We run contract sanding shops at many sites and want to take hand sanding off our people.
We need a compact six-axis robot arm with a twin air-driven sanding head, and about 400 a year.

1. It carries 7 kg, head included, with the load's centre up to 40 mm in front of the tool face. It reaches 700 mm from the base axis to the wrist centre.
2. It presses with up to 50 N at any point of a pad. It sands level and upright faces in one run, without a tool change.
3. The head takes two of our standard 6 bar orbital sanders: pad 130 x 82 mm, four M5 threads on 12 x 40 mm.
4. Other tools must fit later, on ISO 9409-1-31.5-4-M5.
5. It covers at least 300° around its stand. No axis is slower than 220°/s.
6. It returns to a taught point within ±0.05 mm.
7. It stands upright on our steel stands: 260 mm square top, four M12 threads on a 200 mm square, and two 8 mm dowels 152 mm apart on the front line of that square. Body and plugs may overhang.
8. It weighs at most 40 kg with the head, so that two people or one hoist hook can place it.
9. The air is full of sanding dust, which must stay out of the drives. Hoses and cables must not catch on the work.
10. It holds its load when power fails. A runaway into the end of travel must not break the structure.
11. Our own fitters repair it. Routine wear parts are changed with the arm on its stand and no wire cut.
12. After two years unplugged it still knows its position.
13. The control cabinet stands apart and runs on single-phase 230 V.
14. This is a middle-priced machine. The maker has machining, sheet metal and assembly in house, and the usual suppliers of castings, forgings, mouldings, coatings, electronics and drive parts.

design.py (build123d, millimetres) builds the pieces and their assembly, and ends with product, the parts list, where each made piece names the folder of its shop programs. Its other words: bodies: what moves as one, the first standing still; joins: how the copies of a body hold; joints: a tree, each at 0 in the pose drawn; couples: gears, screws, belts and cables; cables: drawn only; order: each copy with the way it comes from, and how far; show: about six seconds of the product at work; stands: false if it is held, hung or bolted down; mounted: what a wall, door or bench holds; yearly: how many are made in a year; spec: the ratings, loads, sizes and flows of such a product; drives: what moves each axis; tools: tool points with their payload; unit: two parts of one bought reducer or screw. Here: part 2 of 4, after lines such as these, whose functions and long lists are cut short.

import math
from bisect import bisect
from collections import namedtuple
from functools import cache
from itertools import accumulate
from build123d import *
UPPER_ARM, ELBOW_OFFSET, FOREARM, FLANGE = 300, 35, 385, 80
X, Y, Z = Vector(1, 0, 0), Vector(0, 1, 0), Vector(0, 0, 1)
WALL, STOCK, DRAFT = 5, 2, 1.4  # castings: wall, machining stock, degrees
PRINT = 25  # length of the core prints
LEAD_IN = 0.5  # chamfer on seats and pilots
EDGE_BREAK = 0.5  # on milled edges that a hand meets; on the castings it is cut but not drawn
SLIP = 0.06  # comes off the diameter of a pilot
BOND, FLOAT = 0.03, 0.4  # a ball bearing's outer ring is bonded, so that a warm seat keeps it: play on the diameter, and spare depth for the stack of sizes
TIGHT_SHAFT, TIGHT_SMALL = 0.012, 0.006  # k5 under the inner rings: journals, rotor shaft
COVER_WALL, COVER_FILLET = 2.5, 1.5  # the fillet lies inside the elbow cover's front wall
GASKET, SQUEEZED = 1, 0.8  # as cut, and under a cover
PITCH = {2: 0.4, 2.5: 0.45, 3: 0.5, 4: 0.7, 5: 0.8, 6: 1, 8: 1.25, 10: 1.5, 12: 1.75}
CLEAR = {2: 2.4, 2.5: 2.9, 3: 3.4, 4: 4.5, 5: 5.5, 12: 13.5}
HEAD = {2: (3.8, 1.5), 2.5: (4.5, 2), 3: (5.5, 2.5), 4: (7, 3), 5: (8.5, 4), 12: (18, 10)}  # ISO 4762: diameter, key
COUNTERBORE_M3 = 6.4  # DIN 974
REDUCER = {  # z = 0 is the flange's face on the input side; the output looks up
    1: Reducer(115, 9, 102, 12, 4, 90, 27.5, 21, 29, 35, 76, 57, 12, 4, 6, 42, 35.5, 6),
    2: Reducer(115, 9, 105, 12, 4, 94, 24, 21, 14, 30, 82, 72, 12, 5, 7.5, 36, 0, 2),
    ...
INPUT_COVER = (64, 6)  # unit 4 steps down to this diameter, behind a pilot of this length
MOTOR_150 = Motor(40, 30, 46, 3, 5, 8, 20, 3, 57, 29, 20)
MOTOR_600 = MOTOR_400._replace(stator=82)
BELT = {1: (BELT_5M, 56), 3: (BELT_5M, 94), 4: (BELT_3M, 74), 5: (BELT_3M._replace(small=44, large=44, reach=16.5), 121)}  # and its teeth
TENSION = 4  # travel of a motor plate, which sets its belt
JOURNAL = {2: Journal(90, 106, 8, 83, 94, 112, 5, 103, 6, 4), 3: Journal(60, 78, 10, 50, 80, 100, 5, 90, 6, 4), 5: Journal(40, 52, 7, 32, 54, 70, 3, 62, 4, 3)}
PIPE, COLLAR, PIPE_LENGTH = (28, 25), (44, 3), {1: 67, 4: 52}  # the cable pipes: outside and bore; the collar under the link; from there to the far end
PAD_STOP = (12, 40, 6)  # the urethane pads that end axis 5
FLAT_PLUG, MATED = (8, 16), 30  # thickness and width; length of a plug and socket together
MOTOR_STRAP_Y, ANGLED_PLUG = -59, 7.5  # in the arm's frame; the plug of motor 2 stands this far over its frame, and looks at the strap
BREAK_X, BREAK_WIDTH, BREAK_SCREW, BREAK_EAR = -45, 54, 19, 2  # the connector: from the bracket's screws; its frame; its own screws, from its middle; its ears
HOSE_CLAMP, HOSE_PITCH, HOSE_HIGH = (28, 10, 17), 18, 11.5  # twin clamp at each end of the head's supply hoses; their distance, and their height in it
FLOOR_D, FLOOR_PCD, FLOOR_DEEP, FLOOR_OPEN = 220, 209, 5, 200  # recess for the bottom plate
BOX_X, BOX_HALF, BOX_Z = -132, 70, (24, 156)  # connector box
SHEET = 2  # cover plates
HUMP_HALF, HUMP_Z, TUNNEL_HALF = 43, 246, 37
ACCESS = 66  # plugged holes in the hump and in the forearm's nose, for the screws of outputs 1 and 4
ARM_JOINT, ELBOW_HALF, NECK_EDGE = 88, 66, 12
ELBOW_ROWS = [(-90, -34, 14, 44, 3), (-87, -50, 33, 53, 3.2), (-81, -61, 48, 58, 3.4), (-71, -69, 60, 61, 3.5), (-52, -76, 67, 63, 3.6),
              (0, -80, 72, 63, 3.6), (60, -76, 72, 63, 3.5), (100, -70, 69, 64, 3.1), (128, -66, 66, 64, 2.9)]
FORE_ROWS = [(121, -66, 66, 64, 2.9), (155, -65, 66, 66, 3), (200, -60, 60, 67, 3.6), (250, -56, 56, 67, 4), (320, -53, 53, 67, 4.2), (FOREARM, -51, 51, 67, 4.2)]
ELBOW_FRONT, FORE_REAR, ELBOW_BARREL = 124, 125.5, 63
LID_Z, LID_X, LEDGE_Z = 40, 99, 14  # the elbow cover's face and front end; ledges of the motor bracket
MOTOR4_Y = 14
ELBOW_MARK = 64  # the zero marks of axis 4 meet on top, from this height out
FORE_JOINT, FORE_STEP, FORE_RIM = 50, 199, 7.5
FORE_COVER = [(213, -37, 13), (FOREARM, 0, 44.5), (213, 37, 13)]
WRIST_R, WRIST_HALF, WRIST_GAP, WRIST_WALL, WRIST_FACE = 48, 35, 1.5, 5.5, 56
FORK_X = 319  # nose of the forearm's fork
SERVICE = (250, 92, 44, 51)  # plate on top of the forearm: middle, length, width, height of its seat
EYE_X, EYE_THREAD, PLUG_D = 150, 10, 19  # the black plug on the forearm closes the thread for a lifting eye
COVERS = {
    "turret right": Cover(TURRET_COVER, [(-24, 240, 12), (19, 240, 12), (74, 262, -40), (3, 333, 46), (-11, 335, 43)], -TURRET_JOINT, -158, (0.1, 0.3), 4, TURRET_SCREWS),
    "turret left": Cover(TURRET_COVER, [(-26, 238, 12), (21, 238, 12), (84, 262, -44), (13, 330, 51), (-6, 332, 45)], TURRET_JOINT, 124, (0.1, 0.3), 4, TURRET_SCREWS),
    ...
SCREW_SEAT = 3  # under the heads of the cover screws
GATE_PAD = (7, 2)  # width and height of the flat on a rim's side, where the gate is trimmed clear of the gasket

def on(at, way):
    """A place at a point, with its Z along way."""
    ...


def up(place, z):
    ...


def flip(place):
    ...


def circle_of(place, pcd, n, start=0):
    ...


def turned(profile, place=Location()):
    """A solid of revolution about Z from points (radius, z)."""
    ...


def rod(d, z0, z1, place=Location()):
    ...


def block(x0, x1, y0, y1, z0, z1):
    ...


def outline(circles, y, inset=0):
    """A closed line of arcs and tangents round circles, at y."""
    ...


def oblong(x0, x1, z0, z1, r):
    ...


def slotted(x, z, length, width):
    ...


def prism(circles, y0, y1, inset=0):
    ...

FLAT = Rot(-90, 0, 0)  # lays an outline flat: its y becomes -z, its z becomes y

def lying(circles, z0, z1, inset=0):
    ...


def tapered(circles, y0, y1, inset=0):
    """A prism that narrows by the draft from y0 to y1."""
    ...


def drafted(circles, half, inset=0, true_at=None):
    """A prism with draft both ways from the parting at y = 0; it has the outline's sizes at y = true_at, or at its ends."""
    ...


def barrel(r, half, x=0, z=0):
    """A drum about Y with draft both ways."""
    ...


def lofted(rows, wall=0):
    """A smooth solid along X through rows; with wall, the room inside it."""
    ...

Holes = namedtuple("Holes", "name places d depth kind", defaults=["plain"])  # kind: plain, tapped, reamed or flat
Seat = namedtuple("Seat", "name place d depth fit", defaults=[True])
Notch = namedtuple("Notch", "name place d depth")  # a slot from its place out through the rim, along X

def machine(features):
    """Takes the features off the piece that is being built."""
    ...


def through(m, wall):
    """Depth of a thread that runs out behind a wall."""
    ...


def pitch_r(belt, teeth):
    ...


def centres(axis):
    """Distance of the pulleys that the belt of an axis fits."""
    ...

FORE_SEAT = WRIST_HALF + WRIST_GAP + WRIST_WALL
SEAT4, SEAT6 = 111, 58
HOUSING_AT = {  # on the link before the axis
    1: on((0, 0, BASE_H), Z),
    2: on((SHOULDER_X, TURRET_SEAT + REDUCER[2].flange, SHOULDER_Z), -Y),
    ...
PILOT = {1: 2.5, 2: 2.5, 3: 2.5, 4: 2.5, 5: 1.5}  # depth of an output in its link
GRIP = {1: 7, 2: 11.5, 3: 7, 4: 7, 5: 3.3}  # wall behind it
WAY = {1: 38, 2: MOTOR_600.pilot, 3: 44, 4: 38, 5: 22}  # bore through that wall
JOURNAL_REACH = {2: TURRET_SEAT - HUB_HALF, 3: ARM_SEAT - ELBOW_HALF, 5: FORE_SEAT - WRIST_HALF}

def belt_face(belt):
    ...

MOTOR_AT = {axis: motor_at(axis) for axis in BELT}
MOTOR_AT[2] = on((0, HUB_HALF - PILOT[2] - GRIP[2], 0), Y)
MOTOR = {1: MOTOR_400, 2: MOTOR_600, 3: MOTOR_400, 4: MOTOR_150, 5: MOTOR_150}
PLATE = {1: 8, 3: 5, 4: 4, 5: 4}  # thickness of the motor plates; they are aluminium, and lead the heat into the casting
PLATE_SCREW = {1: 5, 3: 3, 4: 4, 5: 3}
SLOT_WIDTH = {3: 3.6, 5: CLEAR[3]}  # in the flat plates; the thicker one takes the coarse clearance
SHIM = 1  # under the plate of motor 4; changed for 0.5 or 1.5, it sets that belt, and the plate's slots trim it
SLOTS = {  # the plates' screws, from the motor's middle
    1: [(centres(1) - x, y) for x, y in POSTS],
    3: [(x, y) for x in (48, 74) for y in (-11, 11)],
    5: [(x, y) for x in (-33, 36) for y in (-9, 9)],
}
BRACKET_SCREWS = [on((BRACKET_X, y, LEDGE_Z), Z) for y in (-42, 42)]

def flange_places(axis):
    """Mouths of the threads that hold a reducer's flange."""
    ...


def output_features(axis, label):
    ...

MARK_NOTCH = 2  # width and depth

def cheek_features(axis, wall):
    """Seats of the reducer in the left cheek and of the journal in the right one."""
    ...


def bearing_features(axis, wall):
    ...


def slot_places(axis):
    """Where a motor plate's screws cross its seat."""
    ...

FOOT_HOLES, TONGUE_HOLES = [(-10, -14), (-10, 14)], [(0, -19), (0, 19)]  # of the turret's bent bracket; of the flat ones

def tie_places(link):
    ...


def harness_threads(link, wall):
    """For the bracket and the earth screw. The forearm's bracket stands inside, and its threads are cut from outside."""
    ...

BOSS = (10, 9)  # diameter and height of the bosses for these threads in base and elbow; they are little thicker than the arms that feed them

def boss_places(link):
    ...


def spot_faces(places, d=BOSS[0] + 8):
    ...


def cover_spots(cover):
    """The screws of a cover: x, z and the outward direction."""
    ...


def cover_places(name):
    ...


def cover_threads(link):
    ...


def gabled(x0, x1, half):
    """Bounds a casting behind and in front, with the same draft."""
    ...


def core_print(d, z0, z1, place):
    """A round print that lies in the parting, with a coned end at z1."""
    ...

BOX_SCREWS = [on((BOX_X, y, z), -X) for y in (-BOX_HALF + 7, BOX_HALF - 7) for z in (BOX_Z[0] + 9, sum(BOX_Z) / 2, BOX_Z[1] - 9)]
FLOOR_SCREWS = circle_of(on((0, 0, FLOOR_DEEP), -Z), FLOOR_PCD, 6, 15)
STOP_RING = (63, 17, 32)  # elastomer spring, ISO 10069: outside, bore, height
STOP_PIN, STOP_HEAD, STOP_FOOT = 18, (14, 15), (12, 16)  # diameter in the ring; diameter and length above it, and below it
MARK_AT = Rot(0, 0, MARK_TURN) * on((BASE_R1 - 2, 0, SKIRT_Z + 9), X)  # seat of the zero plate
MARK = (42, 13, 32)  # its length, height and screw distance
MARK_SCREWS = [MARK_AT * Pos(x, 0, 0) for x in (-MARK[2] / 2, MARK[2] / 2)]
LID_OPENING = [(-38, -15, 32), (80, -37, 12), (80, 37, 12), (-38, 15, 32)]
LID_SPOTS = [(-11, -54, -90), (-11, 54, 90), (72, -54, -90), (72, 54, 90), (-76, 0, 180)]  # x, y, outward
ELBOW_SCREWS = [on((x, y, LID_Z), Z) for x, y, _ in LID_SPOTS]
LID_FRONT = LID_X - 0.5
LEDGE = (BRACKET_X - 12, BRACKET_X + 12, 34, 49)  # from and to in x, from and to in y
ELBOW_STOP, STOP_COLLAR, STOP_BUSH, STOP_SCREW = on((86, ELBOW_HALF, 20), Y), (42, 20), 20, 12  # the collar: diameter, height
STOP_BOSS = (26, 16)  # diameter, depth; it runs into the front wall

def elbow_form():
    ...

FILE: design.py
@cache
def elbow_skin():
    with BuildPart() as skin:
        add(elbow_form())
        add(gabled(ELBOW_ROWS[0][0] + 1.9, ELBOW_FRONT + 1.5, 70), mode=Mode.INTERSECT)
        add(barrel(ELBOW_BARREL, ELBOW_HALF + STOCK, 0, -ELBOW_OFFSET))
        add(turned([(0, -12), (STOP_BOSS[0] / 2 + 0.5, -12), (STOP_BOSS[0] / 2 - 0.5, STOCK), (0, STOCK)], ELBOW_STOP))
    return skin.part


def elbow_gap():
    return drafted(oblong(-110, LID_X - 1.6, LID_Z + 1.6, 90, 3), 76, 0, 0)


def elbow_prints():
    return [core_print(INPUT_COVER[0] - 2, 80, ELBOW_FRONT + PRINT, on((0, 0, 0), X)), core_print(REDUCER[4].od - 3, SEAT4 + STOCK, ELBOW_FRONT + PRINT, on((0, 0, 0), X)),
            *[turned([(0, 40), (d / 2, 40), (d / 2 - 1.2, ELBOW_HALF + PRINT), (0, ELBOW_HALF + PRINT)], on((0, 0, -ELBOW_OFFSET), Y * s)) for s, d in ((1, WAY[3] - 3), (-1, JOURNAL[3].od - 8))]]


@cache
def elbow_room():
    axis, inner = on((0, 0, -ELBOW_OFFSET), Y), ELBOW_HALF - PILOT[3] - GRIP[3]
    with BuildPart() as room:
        add(lofted(ELBOW_ROWS, WALL))
        add(block(-100, LID_X, -70, 70, -100, 100), mode=Mode.INTERSECT)
        add(block(-100, LID_X + WALL, -70, 70, LID_Z - 9, 100), mode=Mode.SUBTRACT)
        add(barrel(ELBOW_BARREL - WALL, ELBOW_HALF - 8, 0, -ELBOW_OFFSET))
        add([rod(REDUCER[3].out_d + 10, inner - STOCK, 70, axis), rod(JOURNAL[3].od + 12, -70, -ELBOW_HALF + 14, axis)], mode=Mode.SUBTRACT)
        add(rod(STOP_BOSS[0] + 3, -STOP_BOSS[1], 0, ELBOW_STOP), mode=Mode.SUBTRACT)
        add(lying(LID_OPENING, LID_Z - 14, LID_Z + 8))
        for side in (-1, 1):
            add(block(LEDGE[0], LEDGE[1], side * LEDGE[2], side * 70, LEDGE_Z - 9, LEDGE_Z + STOCK), mode=Mode.SUBTRACT)
        for x, y, z in (p.position for p in tie_places("elbow")):  # arms from the side walls
            add(block(x - 4, x + 4, y, math.copysign(70, y), z - BOSS[1], z - 1.5), mode=Mode.SUBTRACT)
        add([rod(BOSS[0], -BOSS[1], STOCK, p) for p in boss_places("elbow")], mode=Mode.SUBTRACT)
        add(elbow_prints())
    return room.part


def elbow_features():
    r = REDUCER[4]
    return [*output_features(3, "reducer 3"), *bearing_features(3, 6),
            Seat("room for reducer 4", on((ELBOW_FRONT, 0, 0), X), r.od + 2, ELBOW_FRONT - SEAT4, False),
            Seat("reducer seat", HOUSING_AT[4], r.body, INPUT_COVER[1] + 0.5), Seat("way for the input", HOUSING_AT[4], INPUT_COVER[0] + 2, r.depth + 2, False),
            Holes("reducer screws", flange_places(4), r.m, 8.1, "tapped"), Notch("zero mark", on((ELBOW_FRONT, 0, ELBOW_MARK), X) * Rot(0, 0, 90), MARK_NOTCH, MARK_NOTCH),
            Holes("stop screw", [ELBOW_STOP], STOP_SCREW, through(STOP_SCREW, STOP_BOSS[1]), "tapped"), *spot_faces(boss_places("elbow")), *harness_threads("elbow", BOSS[1]),
            Holes("bracket screws", BRACKET_SCREWS, PLATE_SCREW[4], through(PLATE_SCREW[4], 9), "tapped"), Holes("cover screws", ELBOW_SCREWS, 4, 8, "tapped")]


def ledge_cut(side):
    return oblong(LEDGE[0] - 8, LEDGE[1] + 8, *sorted((side * (LEDGE[2] - 8), side * LEDGE[3])), 7)


def make_elbow():
    with BuildPart() as elbow:
        add(elbow_skin())
        add(block(-120, LID_X, -80, 80, LID_Z, 120), mode=Mode.SUBTRACT)
        add(elbow_room(), mode=Mode.SUBTRACT)
        add(block(-120, ELBOW_FRONT, -ELBOW_HALF, ELBOW_HALF, -120, 120), mode=Mode.INTERSECT)
        add([lying(ledge_cut(side), LEDGE_Z, LID_Z) for side in (-1, 1)], mode=Mode.SUBTRACT)
        machine(elbow_features())
    return elbow.part


FORK = [(311, -62, 6), (FOREARM + 60, -62, 6), (FOREARM + 60, 62, 6), (311, 62, 6), (FORK_X - 8, 37.3, -8), (FORK_X - 8, -37.3, -8)]
# The seal ring meets a pad in each slope of the nose at 121 degrees
WRIST_PADS = [turn * Pos(310.4, 0, 44.2) * Rot(0, 55.5, 0) for turn in (Location(), Rot(180, 0, 0))]
MOTOR5_X = MOTOR_AT[5].position.X
FORE_WINDOW = {1: oblong(MOTOR5_X - 23, MOTOR5_X + 23, -22, 22, 5), -1: oblong(209.5, MOTOR5_X + 30, -27, 27, 4)}
SERVICE_SEAT = oblong(SERVICE[0] - SERVICE[1] / 2, SERVICE[0] + SERVICE[1] / 2, -SERVICE[2] / 2, SERVICE[2] / 2, 7)
SERVICE_SCREWS = [on((SERVICE[0] + x, y, SERVICE[3]), Z) for x in (-40, 40) for y in (-16, 16)]
SERVICE_WINDOW = oblong(SERVICE[0] - 35, SERVICE[0] + 35, -15, 15, 6)
FORE_CLAMP = on((SERVICE[0] + 12.5, 39, SERVICE[3]), Z)  # holds the head's supply hoses, between the two unions
CLAMP_SEAT = slotted(FORE_CLAMP.position.X, FORE_CLAMP.position.Y, HOSE_CLAMP[0] + 6, HOSE_CLAMP[1] + 4)
EYE_AT, EYE_DEPTH = on((EYE_X, 0, 64), Z), 18  # with axis 2 at -30 and axis 3 at 30 degrees, the robot hangs upright from an eye here
WRIST_PLUG_AT, WRIST_PLUG_EARS = on((320, -FORE_SEAT, 20), -Y), [(-9, -11), (-9, 11)]  # joins the wrist's leads to the harness


def pad_pockets(grown=0):
    x, y = (v / 2 + 1 + grown for v in PAD_STOP[:2])
    return [block(-x, x, -y, y, -grown, PAD_STOP[2]).moved(p) for p in WRIST_PADS]


def forearm_gap():
    return drafted(FORK, WRIST_HALF + WRIST_GAP).fuse(*pad_pockets())


@cache
def forearm_skin():
    with BuildPart() as skin:
        add(lofted(FORE_ROWS))
        end = skin.faces().sort_by(Axis.X)[-1]
        top = split(end, Plane.XY.offset(0.001), mode=Mode.PRIVATE)
        add(Solid.revolve(top.face(), 180, Axis((FOREARM, 0, 0), Y)))
        add(gabled(FORE_REAR - 1.5, 500, 70), mode=Mode.INTERSECT)
        for side in (-1, 1):  # flats under the covers
            with BuildSketch(Plane.XY.offset(-80)):
                Polygon((FORE_STEP + 2.4, side * (FORE_JOINT + STOCK)), (500, side * (FORE_JOINT + STOCK)), (500, side * 80), (FORE_STEP + 1.4, side * 80), align=None)
            extrude(amount=160, dir=Z, mode=Mode.SUBTRACT)
    return skin.part


def forearm_prints():
    return [core_print(WAY[4] - 2 * STOCK, 150, FORE_REAR - PRINT, on((0, 0, 0), X)),
            *[tapered(FORE_COVER, s * (FORE_SEAT + STOCK), s * (FORE_JOINT + PRINT), FORE_RIM + STOCK) for s in (-1, 1)]]


@cache
def forearm_room():
    half, inner = WRIST_HALF + WRIST_GAP, FORE_REAR + PILOT[4] + GRIP[4]
    with BuildPart() as room:
        add(lofted(FORE_ROWS, WALL))
        with BuildSketch(Plane.XY.offset(-80)):
            Polygon((FORE_REAR + 7, -70), (FORE_STEP - 20, -70), (FORE_STEP - 4, -half), (FOREARM, -half), (FOREARM, half), (FORE_STEP - 4, half), (FORE_STEP - 20, 70), (FORE_REAR + 7, 70), align=None)
        extrude(amount=160, mode=Mode.INTERSECT)
        add([prism(FORK, -60, 60, -WALL), *pad_pockets(WALL), rod(2 * EYE_THREAD + 2, -EYE_DEPTH - 4, 0, EYE_AT)], mode=Mode.SUBTRACT)
        add(rod(REDUCER[4].out_d + 10, FORE_REAR, inner + STOCK, on((0, 0, 0), X)), mode=Mode.SUBTRACT)
        add(lying(SERVICE_SEAT, SERVICE[3] - 7, 70, -4), mode=Mode.SUBTRACT)
        add(lying(CLAMP_SEAT, SERVICE[3] - 12, 70, -2), mode=Mode.SUBTRACT)
        add(lying(SERVICE_WINDOW, 30, SERVICE[3] - 4))
        add([rod(ACCESS, FORK_X - 20, FORK_X + 10, on((0, 0, 0), X)), rod(ACCESS + 4, FORK_X - 20, FORK_X - WALL, on((0, 0, 0), X))])
        add(forearm_prints())
        for side, d in ((1, REDUCER[5].body), (-1, JOURNAL[5].pilot)):
            add(prism(FORE_WINDOW[side], side * 30, side * (FORE_SEAT + 5)))
            add(rod(d - 2 * STOCK, WRIST_HALF - 2, FORE_SEAT + 5, on((FOREARM, 0, 0), Y * side)))
    return room.part


def forearm_features():
    return [*output_features(4, "reducer 4"), *cheek_features(5, WRIST_WALL), *cover_threads("forearm"),
            Holes("motor plate screws", slot_places(5), PLATE_SCREW[5], through(PLATE_SCREW[5], WRIST_WALL), "tapped"),
            Holes("service plate screws", SERVICE_SCREWS, 3, through(3, 7), "tapped"), Holes("hose clamp screw", [FORE_CLAMP], 4, 9.5, "tapped"),
            Holes("wrist plug screws", [WRIST_PLUG_AT * Pos(*p) for p in WRIST_PLUG_EARS], 3, through(3, WRIST_WALL), "tapped"), *harness_threads("forearm", WRIST_WALL),
            Notch("zero mark", on((FORE_REAR, 0, ELBOW_MARK), -X) * Rot(0, 0, -90), MARK_NOTCH, MARK_NOTCH),
            Seat("seat of the eye", up(EYE_AT, 3), 2.5 * EYE_THREAD + 1, 3, False), Holes("thread of the eye", [EYE_AT], EYE_THREAD, through(EYE_THREAD, EYE_DEPTH + 4), "tapped")]


def make_forearm():
    with BuildPart() as forearm:
        add(forearm_skin())
        add([forearm_gap(), forearm_room()], mode=Mode.SUBTRACT)
        add(block(0, FORE_REAR, -80, 80, -80, 80), mode=Mode.SUBTRACT)
        for side in (-1, 1):
            add(block(FORE_STEP, 500, side * FORE_JOINT, side * 80, -80, 80), mode=Mode.SUBTRACT)
            add(prism(FORE_COVER, side * FORE_SEAT, side * (FORE_JOINT + 1), FORE_RIM), mode=Mode.SUBTRACT)
        add([lying(SERVICE_SEAT, SERVICE[3], 70), lying(CLAMP_SEAT, SERVICE[3], 70), lying(SERVICE_WINDOW, SERVICE[3] - 8, 70, -1)], mode=Mode.SUBTRACT)
        machine(forearm_features())
    return forearm.part


SLEEVE_D, SLEEVE_END, SLEEVE_RIM = 54, 3, 1.5  # the motor sleeve of axis 6; its rim centres the brake
ALONG = on((0, 0, 0), X)


@cache
def wrist_skin():
    with BuildPart() as skin:
        add(barrel(WRIST_R, WRIST_HALF + 1.5))
        chamfer(skin.edges().filter_by(GeomType.CIRCLE).filter_by(lambda e: abs(e.center().Y) > 1), 4)
        add(rod(REDUCER[6].od, 0, WRIST_FACE + 5, ALONG))
        add(gabled(-60, WRIST_FACE + 1.5, 40), mode=Mode.INTERSECT)
    return skin.part


def wrist_prints():
    return [core_print(SLEEVE_D - 5, 10, WRIST_FACE + PRINT, ALONG),
            *[turned([(0, 0), (d / 2, 0), (d / 2 - 1.5, WRIST_HALF + PRINT), (0, WRIST_HALF + PRINT)], on((0, 0, 0), Y * s)) for s, d in ((1, WAY[5] - 3), (-1, JOURNAL[5].od - 9))]]


@cache
def wrist_room():
    with BuildPart() as room:
        add(barrel(WRIST_R - 7, WRIST_HALF - 9.5).moved(Pos(0, 1.5, 0)))
        fillet(room.edges().filter_by(GeomType.CIRCLE).filter_by(lambda e: abs(e.center().Y) > 5), 4)
        add(wrist_prints())
    return room.part


def wrist_features():
    r = REDUCER[6]
    return [*output_features(5, "reducer 5"), *bearing_features(5, 5),
            Seat("seat of the screw heads", on((0, 26, 0), -Y), REDUCER[5].out_pcd + 8, WRIST_HALF - PILOT[5] - GRIP[5] - 26, False),
            Seat("sleeve seat", on((WRIST_FACE, 0, 0), X), SLEEVE_D, WRIST_FACE - SLEEVE_END + SLEEVE_RIM + 1),
            Holes("reducer screws", [up(p, WRIST_FACE - SEAT6) for p in flange_places(6)], r.m, 8, "tapped")]


def make_wrist():
    with BuildPart() as wrist:
        add(wrist_skin())
        add(wrist_room(), mode=Mode.SUBTRACT)
        add(block(-60, WRIST_FACE, -WRIST_HALF, WRIST_HALF, -60, 60), mode=Mode.INTERSECT)
        machine(wrist_features())
    return wrist.part


# ================================================================ moulded covers and their gaskets
def cushion(cover, wall=0):
    """A cover's body, or with wall its room: it rises from the joint and rounds over into the flat face."""
    side = math.copysign(1, cover.joint)
    y0, y1, wires = cover.joint + side * SQUEEZED, cover.top - side * wall, []
    for k in range(13):
        t = k / 12
        a, b = 3 * t * (1 - t) ** 2, 3 * t * t * (1 - t)
        inward, rise = a * cover.flank[0] + b * cover.flank[1] + t ** 3, a * 0.6 + b + t ** 3
        circles = [tuple(u + (v - u) * inward for u, v in zip(p, q)) for p, q in zip(cover.base, cover.face)]
        wires.append(outline(circles, y0 + (y1 - y0) * rise, wall * (1 - 0.75 * inward)))
    return Solid.make_loft(wires)


def groove(x, z, way, r, y0, y1):
    """The pocket for a screw head: open to the outside, and widening toward y1."""
    ends = [(x, z, r), (x + 12 * math.cos(way), z + 12 * math.sin(way), r + 1.5)]
    return Solid.make_loft([outline(ends, y0), outline(ends, y1, -abs(y1 - y0) * 0.02)], ruled=True)


def cover_gate(name):
    """On the rim, with X out of it and Z along the pull: under a turret cover, at the rear of the others."""
    cover = COVERS[name]
    side, (x, z, r) = math.copysign(1, cover.joint), cover.base[0]
    x, z, away = {"turret": (0, z - r, -Z), "arm": (x - r, z, -X), "forearm": (x - r, 0, -X)}[name.split()[0]]
    return Plane((x, cover.joint + side * SQUEEZED, z), x_dir=away, z_dir=Y * side).location


@cache
def cover_solids(name):
    """A cover's outside, its room, and its screw holes."""
    cover = COVERS[name]
    side, r = math.copysign(1, cover.joint), HEAD[cover.m][0] / 2 + 0.5
    y0, spots = cover.joint + side * SQUEEZED, cover_spots(cover)
    with BuildPart() as outside:
        add(cushion(cover))
        add(block(-COVER_WALL / 2, 0, -GATE_PAD[0] / 2, GATE_PAD[0] / 2, 0, GATE_PAD[1]).moved(cover_gate(name)))
        add([groove(*spot, r, y0 + side * SCREW_SEAT, cover.top + side) for spot in spots], mode=Mode.SUBTRACT)
    with BuildPart() as room:
        add(cushion(cover, COVER_WALL))
        add([groove(*spot, r + 2.2, y0 - side, cover.top + side) for spot in spots], mode=Mode.SUBTRACT)
    return outside.part, room.part, [rod(CLEAR[cover.m], SQUEEZED - 1, SQUEEZED + SCREW_SEAT, p) for p in cover_places(name)]


def shell(outside, room, holes):
    with BuildPart() as cover:
        add(outside)
        add(room, mode=Mode.SUBTRACT)
        add(holes, mode=Mode.SUBTRACT)
    return cover.part


def make_cover(name):
    return shell(*cover_solids(name))


def make_gasket(link):
    """The same on both sides."""
    cover = COVERS[f"{link} right"]
    with BuildPart() as gasket:
        add(lying(cover.base, 0, GASKET))
        add(lying(cover.base, 0, GASKET, cover.m + 1.5), mode=Mode.SUBTRACT)
        for x, y, _ in cover_spots(cover):
            add(rod(2 * cover.m + 1, 0, GASKET, Pos(x, y, 0)))
            add(rod(CLEAR[cover.m], 0, GASKET, Pos(x, y, 0)), mode=Mode.SUBTRACT)
    return gasket.part


@cache
def elbow_cover_solids():
    z0, r = LID_Z + SQUEEZED, HEAD[4][0] / 2 + 0.5

    def bounded(body, front, corner=0):
        with BuildPart() as part:
            add(body)
            with BuildSketch(Plane.XZ):
                Polygon((-120, z0), (front, z0), (front - 1.5, 100), (-120, 100), align=None)
            extrude(amount=80, both=True, mode=Mode.INTERSECT)
            if corner:
                fillet(part.faces().sort_by(Axis.X)[-1].edges().filter_by(GeomType.LINE, reverse=True), corner)
        return part.part

    def pockets(radius, start):
        return [groove(x, y, math.radians(way), radius, -start, -90).moved(FLAT) for x, y, way in LID_SPOTS]
    outside = bounded(elbow_form(), LID_FRONT).cut(*pockets(r, z0 + SCREW_SEAT))
    room = bounded(lofted(ELBOW_ROWS, COVER_WALL), LID_FRONT - COVER_WALL, COVER_FILLET).cut(*pockets(r + 2.2, z0 - 1))
    return outside, room, [rod(CLEAR[4], SQUEEZED - 1, SQUEEZED + SCREW_SEAT, p) for p in ELBOW_SCREWS]


def make_elbow_cover():
    return shell(*elbow_cover_solids())


def make_elbow_gasket():
    with BuildPart() as gasket:
        add(elbow_form())
        add(block(-120, LID_FRONT, -80, 80, LID_Z + 0.5, 120), mode=Mode.INTERSECT)
        face = gasket.faces().sort_by(Axis.Z)[0].moved(Pos(0, 0, -LID_Z - 0.5))
        extrude(face, amount=GASKET, dir=Z, mode=Mode.REPLACE)
        add(lying(LID_OPENING, 0, GASKET, -0.5), mode=Mode.SUBTRACT)
        with Locations(*[(x, y) for x, y, _ in LID_SPOTS]):
            Hole(CLEAR[4] / 2)
    return gasket.part


# ================================================================ turned pieces, all but the flange and its ring
def eased(profile, corners, size=LEAD_IN):
    """A profile with a chamfer at each of the corners listed."""
    out = []
    for k, p in enumerate(profile):
        near = (profile[k - 1], profile[(k + 1) % len(profile)])
        out += [tuple(u + (v - u) * size / math.dist(p, q) for u, v in zip(p, q)) for q in near] if k in corners else [p]
    return out


def revolved(profile, features=()):
    with BuildPart() as piece:
        with BuildSketch(Plane.XZ):
            Polygon(*profile, align=None)
        revolve(axis=Axis.Z)
        machine(features)
    return piece.part


def journal_profile(axis):
    j, reach = JOURNAL[axis], JOURNAL_REACH[axis]
    end, seat, pilot, shoulder = -reach - j.width, (j.d + TIGHT_SHAFT) / 2, (j.pilot - SLIP) / 2, j.d / 2 + 2
    steps = [(shoulder, -reach), (shoulder, 2.5 - reach), (pilot, 2.5 - reach)] if pilot > shoulder else [(pilot, -reach)]
    profile = [(j.bore / 2, end), (seat, end), (seat, -reach), *steps, (pilot, 0), (j.flange / 2, 0), (j.flange / 2, j.thick), (j.bore / 2, j.thick)]
    return eased(profile, (0, 1, len(steps) + 2, len(profile) - 2, len(profile) - 1))


def journal_features(axis):
    j = JOURNAL[axis]
    top = Pos(0, 0, j.thick)
    return [Holes("flange screws", circle_of(top, j.pcd, j.n), CLEAR[j.m], j.thick + 0.3), Holes("jacking threads", circle_of(top, j.pcd, 2, 180 / j.n), j.m, through(j.m, j.thick), "tapped")]


def make_journal(axis):
    return revolved(journal_profile(axis), journal_features(axis))


def pipe_profile(axis):
    """The collar lies on the reducer's output, and the link holds it down; the mouth flares for the harness."""
    (r, bore), spigot, top = (d / 2 for d in PIPE), (WAY[axis] - 0.2) / 2, GRIP[axis] + 1
    collar, high, end = COLLAR[0] / 2, COLLAR[1], -PIPE_LENGTH[axis]
    return [(bore + 0.8, end), (r, end), (r, 0), (collar, 0), (collar, high), (spigot, high), (spigot, top), (bore + 5, top), (bore + 2.5, top - 1.5), (bore + 0.8, top - 4), (bore, 0), (bore, end + 2)]


def make_pipe(axis):
    return revolved(pipe_profile(axis))


def tip_r(belt, teeth):
    return pitch_r(belt, teeth) - belt.land


def groove_points(belt, teeth):
    """One side of the groove on X: centre and end of the bottom arc; start, centre and end of the tip's arc."""
    g, tip = belt.groove, tip_r(belt, teeth)
    along, across = X.rotate(Axis.Z, g.flank), Y.rotate(Axis.Z, g.flank)
    centre = X * (tip - g.depth + g.r)
    start = centre + across * (g.r + g.tip)
    corner = start + along * (math.sqrt(start.dot(along) ** 2 - start.dot(start) + (tip - g.tip) ** 2) - start.dot(along))
    return centre, centre + across * g.r, corner - across * g.tip, corner, corner * (tip / (tip - g.tip))


def cut_teeth(belt, teeth, z):
    """What the grooves take away, from z up."""
    centre, foot, top, corner, land = groove_points(belt, teeth)
    middle, out = corner + ((top + land) / 2 - corner).normalized() * belt.groove.tip, land + X
    side = [Edge.make_line(foot, top), Edge.make_three_point_arc(top, middle, land), Edge.make_line(land, out)]
    edges = [*side, *(edge.mirror(Plane.XZ) for edge in side)]
    edges += [Edge.make_three_point_arc(foot, centre - X * belt.groove.r, (foot.X, -foot.Y)), Edge.make_line(out, (out.X, -out.Y))]
    groove = Solid.extrude(Face(Wire.combine(edges)[0]), Z * belt_face(belt))
    return [groove.moved(p) for p in circle_of(Pos(0, 0, z), 0, teeth)]


def pulley_profile(axis):
    belt, r = BELT[axis][0], REDUCER[axis]
    tip, seat, heads = tip_r(belt, belt.large), (r.in_d + SLIP) / 2, (r.in_pcd + HEAD[3][0] + 1) / 2
    low, top = belt.rim - belt.lap, belt.rim - belt.lap + belt_face(belt)
    return eased([(seat, -belt.lap), (tip + 2.5, -belt.lap), (tip + 2.5, low), (tip, low), (tip, top), (heads, top), (heads, belt.web), (r.bore / 2, belt.web), (r.bore / 2, 0), (seat, 0)], (0,))


def pulley_features(axis):
    belt = BELT[axis][0]
    return [Holes("screws", circle_of(Pos(0, 0, belt.web), REDUCER[axis].in_pcd, 6), CLEAR[3], belt.web + 0.3)]


def make_reducer_pulley(axis):
    belt = BELT[axis][0]
    with BuildPart() as pulley:
        add(revolved(pulley_profile(axis), pulley_features(axis)))
        add(cut_teeth(belt, belt.large, belt.rim - belt.lap), mode=Mode.SUBTRACT)
    return pulley.part


# The drive of axis 6: z runs from the wrist's centre toward the flange.
STATOR, WINDING = (50, 35, 14, 19), 4  # outside, bore, stack, z of its lower face; the windings stand out this far
ROTOR_BORE, ROTOR_BEARING = 26, (8, 22, 7)
END_WALL = 9
BRAKE = (46, 25, 40, 6)  # diameter, length, bolt circle, bore
ENCODER, ENCODER_Z = (30, 12, 24), BRAKE[1] - 1  # diameter, length, screw distance; it is centred in a recess of the brake
SHAFT_END, FLAT_DEPTH = SLEEVE_END - 31, 0.5
BRAKE_AT = flip(Pos(0, 0, SLEEVE_END))
LEAD_NOTCH = Notch("way for the leads", flip(Pos(0, 0, SLEEVE_END - SLEEVE_RIM)) * Rot(0, 0, 180) * Pos(24, 0, 0), 10, 14.5)  # opens the stator's room toward journal 5
RING_END, SEAL = 74, (40, 52, 5)
ISO_FLANGE = (40, 31.5, 20, 5)  # ISO 9409-1-31.5-4-M5: pilot h8, bolt circle, recess H7, pin H7
FLANGE_T = FLANGE - SEAT6 - REDUCER[6].out_z
OUTPUT_RECESS = 2.5  # round the input shaft, in each output
FLANGE_MARK = 22.5  # direction of the zero marks of axis 6, between two screws


def sleeve_profile():
    r, bore, floor = (SLEEVE_D - SLIP) / 2, (STATOR[0] + SLIP) / 2, SLEEVE_END + END_WALL
    seat, lip, shoulder = (ROTOR_BEARING[1] + BOND) / 2, ROTOR_BEARING[1] / 2 - 1, floor - ROTOR_BEARING[2]
    pilot, end = (BRAKE[0] + BOND) / 2, SLEEVE_END - SLEEVE_RIM
    return eased([(lip, SLEEVE_END), (pilot, SLEEVE_END), (pilot, end), (r, end), (r, WRIST_FACE), (REDUCER[6].od / 2, WRIST_FACE), (REDUCER[6].od / 2, SEAT6), (bore, SEAT6), (bore, STATOR[3]),
                  (bore - 0.8, STATOR[3]), (bore - 0.8, floor), (seat, floor), (seat, shoulder), (lip, shoulder)], (2, 3, 7, 11))


def sleeve_features():
    r = REDUCER[6]
    return [Holes("flange screws", circle_of(flip(Pos(0, 0, WRIST_FACE)), r.pcd, r.n), CLEAR[3], SEAT6 - WRIST_FACE + 0.3),
            Holes("brake screws", circle_of(BRAKE_AT, BRAKE[2], 3), 3, through(3, END_WALL), "tapped"), LEAD_NOTCH]


def make_motor_sleeve():
    return revolved(sleeve_profile(), sleeve_features())


SHAFT_TIP = SEAT6 + 2
SHAFT_FLATS = [(REDUCER[6].bore, SEAT6 - REDUCER[6].depth - REDUCER[6].stub + 1, SHAFT_TIP), (BRAKE[3], SHAFT_END, SLEEVE_END)]  # diameter, from, to


def shaft_profile():
    r, floor, low = REDUCER[6], SLEEVE_END + END_WALL, STATOR[3] - 2
    stub, high, hub = SEAT6 - r.depth - r.stub, STATOR[3] + STATOR[2] + 2, (ROTOR_BORE - SLIP) / 2
    rear, seat, collar, front = (BRAKE[3] - SLIP) / 2, (ROTOR_BEARING[0] + TIGHT_SMALL) / 2, ROTOR_BEARING[0] / 2 + 1, (r.bore - SLIP) / 2
    return eased([(0, SHAFT_END), (rear, SHAFT_END), (rear, floor - 8), (seat, floor - 8), (seat, floor), (collar, floor), (collar, low - 2), (hub + 1.5, low - 2), (hub + 1.5, low),
                  (hub, low), (hub, high), (6, high), (6, stub), (front, stub), (front, SHAFT_TIP), (0, SHAFT_TIP)], (1, 3, 10, 14))


def make_rotor_shaft():
    with BuildPart() as shaft:
        add(revolved(shaft_profile()))
        add([block(d / 2 - FLAT_DEPTH - SLIP, d, -d, d, z0, z1) for d, z0, z1 in SHAFT_FLATS], mode=Mode.SUBTRACT)
    return shaft.part


def ring_profile():
    r = REDUCER[6]
    z0, pilot, seat = SEAT6 + r.flange, (r.body + SLIP) / 2, SEAL[1] / 2
    return eased([(pilot, z0), (r.od / 2, z0), (r.od / 2, RING_END), (seat, RING_END), (seat, RING_END - SEAL[2]), (seat - 3, RING_END - SEAL[2]), (seat - 3, z0 + 4), (pilot, z0 + 4)], (0, 2, 3), 0.3)

def ring_features():
    places = circle_of(Pos(0, 0, RING_END), REDUCER[6].pcd, REDUCER[6].n)
    return [Holes("screws", places, CLEAR[3], RING_END - SEAT6 - REDUCER[6].flange + 0.3), Holes("counterbores", places, COUNTERBORE_M3, 3, "flat"),
            Notch("zero mark", Rot(0, 0, FLANGE_MARK) * Pos(SEAL[1] / 2 + 2, 0, RING_END), MARK_NOTCH, 1)]


def make_seal_ring():
    return revolved(ring_profile(), ring_features())


FLANGE_SCREWS = [p for k, p in enumerate(circle_of(Rot(0, 0, 15), REDUCER[6].out_pcd, REDUCER[6].out_n)) if k in (2, 3, 5, 6, 8, 9)]
TOOL_SCREWS = circle_of(Location(), ISO_FLANGE[1], 4, 45)
TOOL_PIN = Pos(ISO_FLANGE[1] / 2, 0, 0)


def flange_profile():
    r, spigot, recess = ISO_FLANGE[0] / 2, REDUCER[6].shaft / 2 + OUTPUT_RECESS - SLIP / 2, ISO_FLANGE[2] / 2
    return eased([(3, -FLANGE_T - 1.5), (spigot, -FLANGE_T - 1.5), (spigot, -FLANGE_T), (r, -FLANGE_T), (r, 0), (recess, 0), (recess, -4), (3, -4)], (1, 4, 5))


def flange_features():
    return [Holes("screws", FLANGE_SCREWS, CLEAR[3], FLANGE_T + 0.3), Holes("counterbores", FLANGE_SCREWS, COUNTERBORE_M3, 4.5, "flat"),
            Holes("tool screws", TOOL_SCREWS, 5, through(5, FLANGE_T), "tapped"), Holes("pin hole", [TOOL_PIN], ISO_FLANGE[3], 6, "reamed"),
            Notch("zero mark", Rot(0, 0, FLANGE_MARK - 90) * Pos(ISO_FLANGE[0] / 2, 0, 0), MARK_NOTCH, MARK_NOTCH)]


def make_tool_flange():
    return revolved(flange_profile(), flange_features())


def stop_pin_profile():
    """z = 0 is the deck; the foot ends 1 over the socket's floor."""
    r, head, foot, low = STOP_PIN / 2, STOP_HEAD[0] / 2, STOP_FOOT[0] / 2, -STOP_RING[2]
    end = low - STOP_FOOT[1] + 1
    return eased([(0, end), (foot, end), (foot, end + 6), (r, low), (r, 0), (head, 5), (head, STOP_HEAD[1]), (0, STOP_HEAD[1])], (1, 6), 1)


def make_stop_pin():
    return revolved(stop_pin_profile())


# ================================================================ sheet pieces
PLATE_OUTLINE = {  # corners, and their radius
    1: ([(-31, -31), (-4, -54), (31, -54), (31, 54), (-4, 54), (-31, 31)], 8),
    3: ([(-31, -31), (28, -31), (33, -23), (83, -23), (83, 23), (33, 23), (28, 31), (-31, 31)], 7),
    5: ([(-40, -15), (-22, -21), (22, -21), (43, -15), (43, 15), (22, 21), (-22, 21), (-40, 15)], 4),
}


def motor_threads(axis, top):
    m = MOTOR[axis]
    return Holes("motor screws", circle_of(top, m.pcd, 4, 45), m.m, through(m.m, PLATE[axis]), "tapped")


def plate_blank(axis):
    m, (corners, r) = MOTOR[axis], PLATE_OUTLINE[axis]
    with BuildPart() as plate:
        with BuildSketch():
            Polygon(*corners, align=None)
            fillet(vertices(), r)
            Circle(m.pilot / 2 + 0.1, mode=Mode.SUBTRACT)
            if axis != 1:
                with Locations(*SLOTS[axis]):
                    SlotCenterToCenter(TENSION, SLOT_WIDTH[axis], mode=Mode.SUBTRACT)
        extrude(amount=PLATE[axis])
    return plate.part


def drilled(blank, features):
    with BuildPart() as piece:
        add(blank)
        machine(features)
    return piece.part


def plate_features(axis):
    top, m = Pos(0, 0, PLATE[axis]), PLATE_SCREW[axis]
    return [motor_threads(axis, top)] + [Holes("plate screws", [top * Pos(*p) for p in SLOTS[axis]], m, through(m, PLATE[axis]), "tapped")] * (axis == 1)


def make_motor_plate(axis):
    return drilled(plate_blank(axis), plate_features(axis))


def angle(flat, leg, t, r):
    """A sheet with one square bend: flat lies on z = 0 at x < 0, and leg, drawn at x > 0, stands up from the bend's end."""
    edge = flat.bounding_box().max.X
    width = [v.Y for v in flat.vertices() if abs(v.X - edge) < 1e-6]
    with BuildPart() as piece:
        extrude(flat, amount=t, dir=Z)
        with BuildSketch(Plane.YZ):
            with Locations(((max(width) + min(width)) / 2, t / 2)):
                Rectangle(max(width) - min(width), t)
        revolve(axis=Axis((0, 0, t + r), -Y), revolution_arc=90)
        extrude(leg.moved(Pos(r + t, 0, r + t) * Rot(0, -90, 0)), amount=t, dir=-X)
    return piece.part


BRACKET_BEND = 5  # inside radius of the plate of motor 4
BRACKET_AT = Pos(MOTOR_AT[4].position.X - BRACKET_BEND, 0, LEDGE_Z + SHIM)  # where its bend begins
BRACKET_MOTOR = (MOTOR_AT[4].position.Z - BRACKET_AT.position.Z - BRACKET_BEND - PLATE[4], MOTOR4_Y)


def bracket_faces():
    half, (x, y) = LEDGE[3] - 1, BRACKET_MOTOR
    with BuildSketch() as flat:
        Rectangle(BRACKET_AT.position.X - LEDGE[0], 2 * half, align=(Align.MAX, Align.CENTER))
        fillet(vertices().group_by(Axis.X)[0], 4)
        with Locations(*[(p.position.X - BRACKET_AT.position.X, p.position.Y - math.copysign(1, p.position.Y)) for p in BRACKET_SCREWS]):
            SlotCenterToCenter(TENSION, CLEAR[PLATE_SCREW[4]], rotation=90, mode=Mode.SUBTRACT)
    with BuildSketch() as leg:
        Polygon((0, -half), (8, -half), (x + 20, y - 21), (x + 20, y + 21), (8, half), (0, half), align=None)
        fillet(vertices().filter_by(lambda v: v.X > 1), 5)
    return flat.face(), leg.face()


def bracket_features():
    """They lie close to the bend, and are cut after it."""
    front = on((BRACKET_BEND + PLATE[4], MOTOR4_Y, MOTOR_AT[4].position.Z - BRACKET_AT.position.Z), X)
    return [Seat("motor pilot", front, MOTOR_150.pilot + 0.2, PLATE[4] + 0.5, False), motor_threads(4, front)]


def make_motor_bracket():
    return drilled(angle(*bracket_faces(), PLATE[4], BRACKET_BEND), bracket_features())


def make_motor_shim():
    with BuildPart() as shim:
        extrude(bracket_faces()[0], amount=SHIM, dir=Z)
    return shim.part


def panel(length, width, r, t, holes, sockets=()):
    """A flat plate with round corners; holes: (diameter, places); sockets: (thread, place), each in a hole with a flat, so that it cannot turn."""
    with BuildPart() as plate:
        with BuildSketch():
            RectangleRounded(length, width, r) if 2 * r < width else Circle(r)
            for d, places in holes:
                with Locations(*places):
                    Circle(d / 2, mode=Mode.SUBTRACT)
            for m, (x, y) in sockets:
                with Locations((x, y)):
                    Circle(m / 2 + 0.15, mode=Mode.SUBTRACT)
                with Locations((x - m / 2 + SOCKET_FLAT - 0.15, y)):
                    Rectangle(SOCKET_FLAT + 1, m / 2, align=(Align.MAX, Align.CENTER))
        extrude(amount=t)
    return plate.part


def seen_from(frame, places):
    return [tuple((frame.inverse() * p).position)[:2] for p in places]


FLOOR_AT, LID_AT = on((0, 0, FLOOR_DEEP), -Z), Pos(0, 0, HUMP_Z)
PANEL_AT, SERVICE_AT = on((BOX_X, 0, sum(BOX_Z) / 2), -X) * Rot(0, 0, 180), Pos(SERVICE[0], 0, SERVICE[3])
SOCKETS, SOCKET_THREADS, SOCKET_FLAT = [(-33, 27), (27, 25)], (32, 40), 0.7  # on the connector plate; two sizes, so that the cabinet's leads cannot be crossed
AIR_INLETS, UNION_THREAD, TOOL_SOCKET_THREAD = [(-5, -41), (17, -41)], 14, 12
BOARD, BOARD_SPOT, BOARD_HOLES, STANDOFF = (44, 28, 1.6), (31, -16), [(-18, 0), (18, 0)], 8
BOARD_R, PIN_PITCH = 2, 2
BOARD_PLUGS = {"battery": (-12, -9), "axes 1 to 3": (8, 7), "axes 4 to 6": (-6, 7)}
BATTERY_SPOT, CELL = (-36, -28), (26.2, 50)  # its holder opens outside; ER26500: diameter, length
EARTH, LUG = (-14, 0), (0.8, 8, 10, 5.6)  # the earth stud; a flag lug: thickness, and offset, length and diameter of its barrel
SERVICE_PORTS = [(-25, 0), (0, 0), (25, 0)]


def shifted(spot, spots):
    return [(spot[0] + x, spot[1] + y) for x, y in spots]


def make_bottom_plate():
    return panel(FLOOR_D - 2, FLOOR_D - 2, FLOOR_D / 2 - 1, SHEET, [(CLEAR[4], seen_from(FLOOR_AT, FLOOR_SCREWS))])


def connector_blank():
    return panel(2 * BOX_HALF - 2, BOX_Z[1] - BOX_Z[0] - 6, 5, SHEET, [
        (CLEAR[4], seen_from(PANEL_AT, BOX_SCREWS)), (UNION_THREAD + 0.3, AIR_INLETS)], [*zip(SOCKET_THREADS, SOCKETS), (SOCKET_THREADS[0], BATTERY_SPOT)])


def connector_features():
    return [Holes("earth stud", [flip(Pos(*EARTH, 0))], 4, SHEET + 0.3),
            Holes("clinch standoffs", [flip(Pos(*p, 0)) for p in shifted(BOARD_SPOT, BOARD_HOLES)], 4.2, SHEET + 0.3)]


def make_connector_plate():
    return drilled(connector_blank(), connector_features())


def make_service_plate():
    return panel(SERVICE[1] - 1, SERVICE[2] - 1, 7, SHEET, [(CLEAR[3], seen_from(SERVICE_AT, SERVICE_SCREWS)), (UNION_THREAD + 0.3, SERVICE_PORTS[1:])], [(TOOL_SOCKET_THREAD, SERVICE_PORTS[0])])


TIE_WAIST, TIE_SPOT = {"turret": 32, "arm": 20}, {"turret": 9.5, "arm": 14}  # inside the tie; its place on the tongue
BRIDGE, SPACER = 3, 20  # the flat brackets; in upper arm and forearm they stand on two spacers
STRAP = (1.3, 4.8)  # section of a tie


def tongue(link, start, half, holes=()):
    """Runs along X, with a notch on each side for the tie."""
    with BuildSketch() as sketch:
        with Locations((start, 0)):
            Rectangle(TIE_SPOT[link] + 8.5 - start, 2 * half, align=(Align.MIN, Align.CENTER))
        fillet(vertices().filter_by(lambda v: abs(v.X) > 1), 1.5)
        with Locations(*[(TIE_SPOT[link], side * (TIE_WAIST[link] / 2 + 10)) for side in (-1, 1)]):
            RectangleRounded(9, 20, 1, mode=Mode.SUBTRACT)
        for spot in holes:
            with Locations(spot):
                Circle(CLEAR[4] / 2, mode=Mode.SUBTRACT)
    return sketch.face()


def turret_bracket_faces():
    half = TIE_WAIST["turret"] / 2 + 2
    with BuildSketch() as foot:
        Rectangle(16, 2 * half, align=(Align.MAX, Align.CENTER))
        fillet(vertices().group_by(Axis.X)[0], 4)
        with Locations(*FOOT_HOLES):
            Circle(CLEAR[4] / 2, mode=Mode.SUBTRACT)
    return foot.face(), tongue("turret", 0, half)


def make_turret_bracket():
    return angle(*turret_bracket_faces(), SHEET, SHEET)


def make_arm_bracket():
    with BuildPart() as bracket:
        extrude(tongue("arm", -6, 25, TONGUE_HOLES), amount=BRIDGE, dir=Z)
    return bracket.part


def plug_bracket_blank():
    """The upper arm's bracket: a tongue like the others, and a tail for the line connector."""
    with BuildPart() as bracket:
        with BuildSketch():
            add(tongue("arm", -6, 25, TONGUE_HOLES))
            with Locations((BREAK_X, 0)):
                RectangleRounded(16, BREAK_WIDTH, 4)
                RectangleRounded(2 * BREAK_SCREW + 12, 24, 4)
                Rectangle(-BREAK_X, 24, align=(Align.MIN, Align.CENTER))
        extrude(amount=BRIDGE)
    return bracket.part


def plug_bracket_features():
    return [Holes("connector screws", [Pos(BREAK_X + side * BREAK_SCREW, 0, BRIDGE) for side in (-1, 1)], 3, through(3, BRIDGE), "tapped")]


def make_plug_bracket():
    return drilled(plug_bracket_blank(), plug_bracket_features())


TICKS, TICK, TICK_FOOT = [(-5, 4), (0, 8), (5, 4)], (0.16, 0.3), -5.5  # place and length of each; width, depth


def zero_blank():
    return panel(MARK[0], MARK[1], 2, SHEET, [(CLEAR[3], seen_from(MARK_AT, MARK_SCREWS))])


def make_zero_plate():
    with BuildPart() as plate:
        add(zero_blank())
        add([block(x - TICK[0] / 2, x + TICK[0] / 2, TICK_FOOT, TICK_FOOT + long, SHEET - TICK[1], SHEET) for x, long in TICKS], mode=Mode.SUBTRACT)
    return plate.part


def make_battery_board():
    return panel(BOARD[0], BOARD[1], BOARD_R, BOARD[2], [(3.2, BOARD_HOLES)])


# ================================================================ sanding head, in the flange's frame
BLOCK, BLOCK_R = (-36, 22, 27, 36), 4  # from and to in x, half width, height
SPIGOT, BLOCK_BORE, BORE_FLOOR = 3, 34, 10
SIDE_T, SIDE_Z, SIDE_HALF = 5, (-16, 106), 30
DOWN_T, DOWN_Z, DOWN_X, SIDE_AXIS = 6, 52, 4, 80
DOWN_TIP, DOWN_TOP = -20, 10  # ends of the lower sander's bracket, in x and in z
SANDER_HOLES = [(x, y) for x in (-6, 6) for y in (-20, 20)]
SIDE_SCREWS = [on((BLOCK[0], y, 22), -X) for y in (-16, 16)]
DOWN_SCREWS = [on((BLOCK[1], y, 22), X) for y in (-20, 20)]
SIDE_AT = on((BLOCK[0], 0, 0), -X)
DOWN_SANDER, SIDE_SANDER = Pos(DOWN_X, 0, DOWN_Z), on((BLOCK[0] - SIDE_T, 0, SIDE_AXIS), -X)
VALVE_AT = on((BLOCK[0] - SIDE_T, 0, -2), -X)
VALVE_SCREWS = [VALVE_AT * Pos(x, 0, 0) for x in (-24, 24)]
CLAMP_Y = -45  # the supply hoses' clamp, on an ear of the side plate
HEAD_CLAMP = VALVE_AT * Pos(CLAMP_Y, 0, 0) * Rot(0, 0, 90)


def block_features():
    under = [up(p, BLOCK[3]) for p in TOOL_SCREWS]
    return [Holes("flange screws", [flip(p) for p in TOOL_SCREWS], CLEAR[5], 10), Holes("pin hole", [flip(TOOL_PIN)], ISO_FLANGE[3], 6, "reamed"),
            Holes("counterbores", under, 9.5, BLOCK[3] - 8, "flat"), Seat("lightening bore", Pos(0, 0, BLOCK[3]), BLOCK_BORE, BLOCK[3] - BORE_FLOOR, False),
            Holes("side plate screws", SIDE_SCREWS, 5, 11, "tapped"), Holes("bracket screws", DOWN_SCREWS, 5, 11, "tapped")]


def make_tool_block():
    with BuildPart() as piece:
        with BuildSketch():
            with Locations(((BLOCK[0] + BLOCK[1]) / 2, 0)):
                RectangleRounded(BLOCK[1] - BLOCK[0], 2 * BLOCK[2], BLOCK_R)
        extrude(amount=BLOCK[3])
        chamfer(piece.edges().filter_by(Plane.XY), EDGE_BREAK)
        add(turned(eased([(0, -SPIGOT), ((ISO_FLANGE[2] - SLIP) / 2, -SPIGOT), ((ISO_FLANGE[2] - SLIP) / 2, 0), (0, 0)], (1,))))
        machine(block_features())
    return piece.part


def side_blank():
    low, high = sorted(v[1] for v in seen_from(SIDE_AT, [Pos(0, 0, z) for z in SIDE_Z]))
    with BuildPart() as plate:
        with BuildSketch():
            with Locations((0, (low + high) / 2)):
                RectangleRounded(2 * SIDE_HALF, high - low, 8)
            with Locations((CLAMP_Y - 8, high)):
                RectangleRounded(-CLAMP_Y, HOSE_CLAMP[0], 3, align=(Align.MIN, Align.MAX))
            with Locations(*seen_from(SIDE_AT, SIDE_SCREWS + [SIDE_SANDER * Pos(*p) for p in SANDER_HOLES])):
                Circle(CLEAR[5] / 2, mode=Mode.SUBTRACT)
        extrude(amount=SIDE_T)
    return plate.part


def side_features():
    return [Holes("valve and clamp screws", [SIDE_AT.inverse() * p for p in (*VALVE_SCREWS, HEAD_CLAMP)], 4, through(4, SIDE_T), "tapped")]


def make_side_plate():
    return drilled(side_blank(), side_features())


def down_features():
    return [Holes("sander screws", [DOWN_SANDER * Pos(*p) for p in SANDER_HOLES], CLEAR[5], DOWN_T + 0.3),
            Holes("block screws", [up(p, DOWN_T) for p in DOWN_SCREWS], CLEAR[5], DOWN_T + 0.3)]


def make_sander_bracket():
    inner, outer, floor = BLOCK[1], BLOCK[1] + DOWN_T, DOWN_Z - DOWN_T
    with BuildPart() as bracket:
        with BuildSketch(Plane.XZ):
            Polygon((DOWN_TIP, floor), (inner, floor), (inner, DOWN_TOP), (outer, DOWN_TOP), (outer, DOWN_Z), (DOWN_TIP, DOWN_Z), align=None)
        extrude(amount=BLOCK[2], both=True)
        machine(down_features())
    return bracket.part


# ================================================================ bought units
def thread(place, m, depth, pitch=None, male=False):
    return {"male": male, "d": m, "pitch": pitch or PITCH[m], "from": list(place.position), "to": list(up(place, -depth).position)}


def output_threads(axis):
    r = REDUCER[axis]
    return [(p, r.out_m, r.out_thread) for p in circle_of(Pos(0, 0, r.out_z), r.out_pcd, r.out_n)]


def input_threads(axis):
    r = REDUCER[axis]
    return [(p, 3, 4.5) for p in circle_of(flip(Pos(0, 0, -r.depth - r.stub)), r.in_pcd, 6)] if r.in_pcd else []


def tap(threads):
    if threads:
        add([rod(m, -depth, 0, p) for p, m, depth in threads], mode=Mode.SUBTRACT)


def make_reducer_housing(axis):
    r = REDUCER[axis]
    inner, outer, top = r.shaft / 2 + 0.4, r.body / 2, r.out_z - 4
    cover, pilot = INPUT_COVER[0] / 2, -INPUT_COVER[1]
    rear = [(cover, -r.depth), (cover, pilot), (outer, pilot)] if axis == 4 else [(outer, -r.depth)]
    profile = [(inner, -r.depth), *rear, (outer, 0), (r.od / 2, 0), (r.od / 2, r.flange), (outer, r.flange), (outer, top), (r.out_d / 2 + 0.4, top), (r.out_d / 2 + 0.4, 2), (inner, 2)]
    return revolved(eased(profile, (len(rear), len(rear) + 5)), [Holes("flange", circle_of(Pos(0, 0, r.flange), r.pcd, r.n), CLEAR[r.m], r.flange, "flat")])


def make_reducer_output(axis):
    r = REDUCER[axis]
    inner, recess = r.shaft / 2 + 0.4, r.shaft / 2 + OUTPUT_RECESS
    with BuildPart() as output:
        add(turned(eased([(inner, 2.3), (r.out_d / 2, 2.3), (r.out_d / 2, r.out_z), (recess, r.out_z), (recess, r.out_z - 2), (inner, r.out_z - 2)], (2,))))
        tap(output_threads(axis))
    return output.part


def d_bore(d, z0, z1):
    return rod(d, z0, z1) & block(-d, d / 2 - FLAT_DEPTH, -d, d, z0, z1)


def keyed(m, z0, z1, play=0):
    """A motor's shaft with its key on X."""
    return rod(m.shaft, z0, z1) + block(0, m.shaft / 2 + 0.4 * m.key + play, -m.key / 2, m.key / 2, z0, z1)


def make_reducer_input(axis):
    r = REDUCER[axis]
    low, top = -r.depth - r.stub, r.out_z - 2.2
    with BuildPart() as shaft:
        add([rod(r.shaft, low, top), rod(r.in_d, low, -r.depth - 0.4)])
        add({2: keyed(MOTOR_600, low, top, 0.3), 6: d_bore(r.bore, low, top) + rod(r.bore, low, low + 1.5)}.get(axis, rod(r.bore, low, top)), mode=Mode.SUBTRACT)
        tap(input_threads(axis))
    return shaft.part


def motor_length(m):
    return m.stator + m.brake + m.encoder


def motor_body(m, z0, z1):
    """The square frame, with its corners taken off for the screw heads."""
    across = m.pcd - HEAD[m.m][0] - 1.2
    return block(-m.frame / 2, m.frame / 2, -m.frame / 2, m.frame / 2, z0, z1) & block(-across / 2, across / 2, -across / 2, across / 2, z0, z1).moved(Rot(0, 0, 45))


def make_motor_stator(m):
    with BuildPart() as stator:
        with BuildSketch():
            Rectangle(m.frame, m.frame)
            chamfer(vertices(), m.frame / 15)
            with PolarLocations(m.pcd / 2, 4, start_angle=45):
                Circle(CLEAR[m.m] / 2, mode=Mode.SUBTRACT)
        extrude(amount=-m.flange)
        add([motor_body(m, -m.stator, -m.flange), rod(m.pilot, 0, 2.5)])
        add([rod(m.frame / 2 + 1, -m.stator, -m.flange - 3), rod(m.shaft + 0.1, -m.stator, 3)], mode=Mode.SUBTRACT)
    return stator.part


def make_motor_rotor(m):
    with BuildPart() as rotor:
        add([rod(m.shaft, 6 - motor_length(m), m.shaft_l), rod(m.frame / 2, 1 - m.stator, -m.flange - 3.2), keyed(m, 4, m.shaft_l - 1)])
    return rotor.part


def make_motor_brake(m):
    with BuildPart() as brake:
        add(motor_body(m, -m.stator - m.brake, -m.stator))
        add(rod(m.shaft + 0.1, -motor_length(m), 0), mode=Mode.SUBTRACT)
    return brake.part


def make_motor_encoder(m):
    end = -motor_length(m)
    with BuildPart() as encoder:
        add(rod(0.72 * m.frame, end, end + m.encoder))
        fillet(encoder.edges().group_by(Axis.Z)[0], 2)
        (thick, wide), middle = FLAT_PLUG, end + m.encoder / 2  # keyed plug for power, brake and encoder
        add(block(0, m.frame / 2 + ANGLED_PLUG * (m == MOTOR_600), -thick / 2, thick / 2, middle - wide / 2, middle + wide / 2))
        add(rod(m.shaft + 0.1, end + 5, 0), mode=Mode.SUBTRACT)
    return encoder.part


def hub_screw(axis):
    """Mouth of the set screw in a motor pulley's hub, the screw's size, and its length down to the key."""
    belt, m = BELT[axis][0], MOTOR[axis]
    return on((m.shaft / 2 + 0.4 * m.key + m.m + 1, 0, belt.reach - belt_face(belt) / 2 - belt.rim - m.m), X), m.m, m.m + 1


def make_motor_pulley(axis):
    belt, m, (place, size, length) = BELT[axis][0], MOTOR[axis], hub_screw(axis)
    low, high, tip = belt.reach - belt_face(belt) / 2, belt.reach + belt_face(belt) / 2, tip_r(belt, belt.small)
    with BuildPart() as pulley:
        add(rod(2 * tip, low, high))
        add(cut_teeth(belt, belt.small, low), mode=Mode.SUBTRACT)
        add([rod(2 * tip + 5, low - belt.rim, low), rod(2 * tip + 5, high, high + belt.rim), rod(2 * place.position.X, low - belt.rim - 2 * size, low - belt.rim)])
        add([keyed(m, 0, 40, 0.2), rod(size, -length - 1, 1, place)], mode=Mode.SUBTRACT)
    return pulley.part


def belt_run(axis):
    """Radii of the pulleys, the slant of the runs and their length."""
    belt, c = BELT[axis][0], centres(axis)
    r1, r2 = pitch_r(belt, belt.small), pitch_r(belt, belt.large)
    a = math.asin((r1 - r2) / c)
    return r1, r2, a, c * math.cos(a)


def belt_point(axis, s, h):
    """The point s along the loop, clockwise from the top of the motor's pulley, and h outside the pitch line."""
    (r1, r2, a, run), c = belt_run(axis), centres(axis)
    wrap = r2 * (math.pi - 2 * a)
    if s < run:
        return (r1 + h) * math.sin(a) + s * math.cos(a), (r1 + h) * math.cos(a) - s * math.sin(a)
    if s < run + wrap:
        t = math.pi / 2 - a - (s - run) / r2
        return c + (r2 + h) * math.cos(t), (r2 + h) * math.sin(t)
    s -= run + wrap
    if s < run:
        return c + (r2 + h) * math.sin(a) - s * math.cos(a), -(r2 + h) * math.cos(a) - s * math.sin(a)
    t = a - math.pi / 2 - (s - run) / r1
    return (r1 + h) * math.cos(t), (r1 + h) * math.sin(t)


def mesh_angles(axis):
    """How far the small and the large pulley are turned to take the belt's teeth."""
    (belt, teeth), (_, _, _, run) = BELT[axis], belt_run(axis)
    small = belt_point(axis, (teeth - 0.5) * belt.pitch, 0)
    large = belt_point(axis, (math.ceil(run / belt.pitch) + 0.5) * belt.pitch, 0)
    return math.degrees(math.atan2(small[1], small[0])), math.degrees(math.atan2(large[1], large[0] - centres(axis)))


def make_belt(axis):
    (belt, teeth), (r1, r2, _, _) = BELT[axis], belt_run(axis)
    tooth = [(-0.46, 0), (-0.22, 0.85), (0.22, 0.85), (0.46, 0)]
    inside = [belt_point(axis, (k + 0.5) * belt.pitch + 2 * u * belt.groove.r, 0.02 - belt.land - v * belt.groove.depth) for k in range(teeth) for u, v in tooth]
    back = outline([(0, 0, r1 + belt.back), (centres(axis), 0, r2 + belt.back)], 0).moved(FLAT)
    with BuildPart() as band:
        extrude(Face(back, [Wire.make_polygon([(x, y, 0) for x, y in inside])]), amount=belt.width / 2, both=True)
    return band.part


def make_bearing_ring(d, od, width, outer):
    third = (od - d) / 6
    r0, r1 = (d / 2 + third + 0.05, od / 2) if outer else (d / 2, d / 2 + third)
    return revolved(eased([(r0, 0), (r1, 0), (r1, width), (r0, width)], (1, 2) if outer else (0, 3), 0.3))


def make_stator_6():
    od, bore, stack, z = STATOR
    with BuildPart() as stator:
        add([rod(od, z, z + stack), rod(od - 3.2, z - WINDING, z + stack + WINDING)])
        add(rod(bore, z - WINDING, z + stack + WINDING), mode=Mode.SUBTRACT)
    return stator.part


def make_rotor_6():
    _, bore, stack, z = STATOR
    return revolved([(ROTOR_BORE / 2, z - 2), (bore / 2 - 0.6, z - 2), (bore / 2 - 0.6, z + stack + 2), (ROTOR_BORE / 2, z + stack + 2)])


ENCODER_THREADS = [(Pos(0, y, ENCODER_Z), 2, 5) for y in (-ENCODER[2] / 2, ENCODER[2] / 2)]


def make_brake_6():
    d, length, pcd, _ = BRAKE
    with BuildPart() as brake:
        add(rod(d, 0, length))
        add([rod(11.5, 0, length), rod(34, 2, 6.2), rod(ENCODER[0] + BOND, ENCODER_Z, length), *[rod(CLEAR[3], 0, length, p) for p in circle_of(Location(), pcd, 3)]], mode=Mode.SUBTRACT)
        tap(ENCODER_THREADS)
    return brake.part


def make_brake_disc():
    with BuildPart() as disc:
        add([rod(33, 2.1, 6.1), rod(10.5, 2.1, 10)])
        add(d_bore(BRAKE[3], 0, 12), mode=Mode.SUBTRACT)
    return disc.part
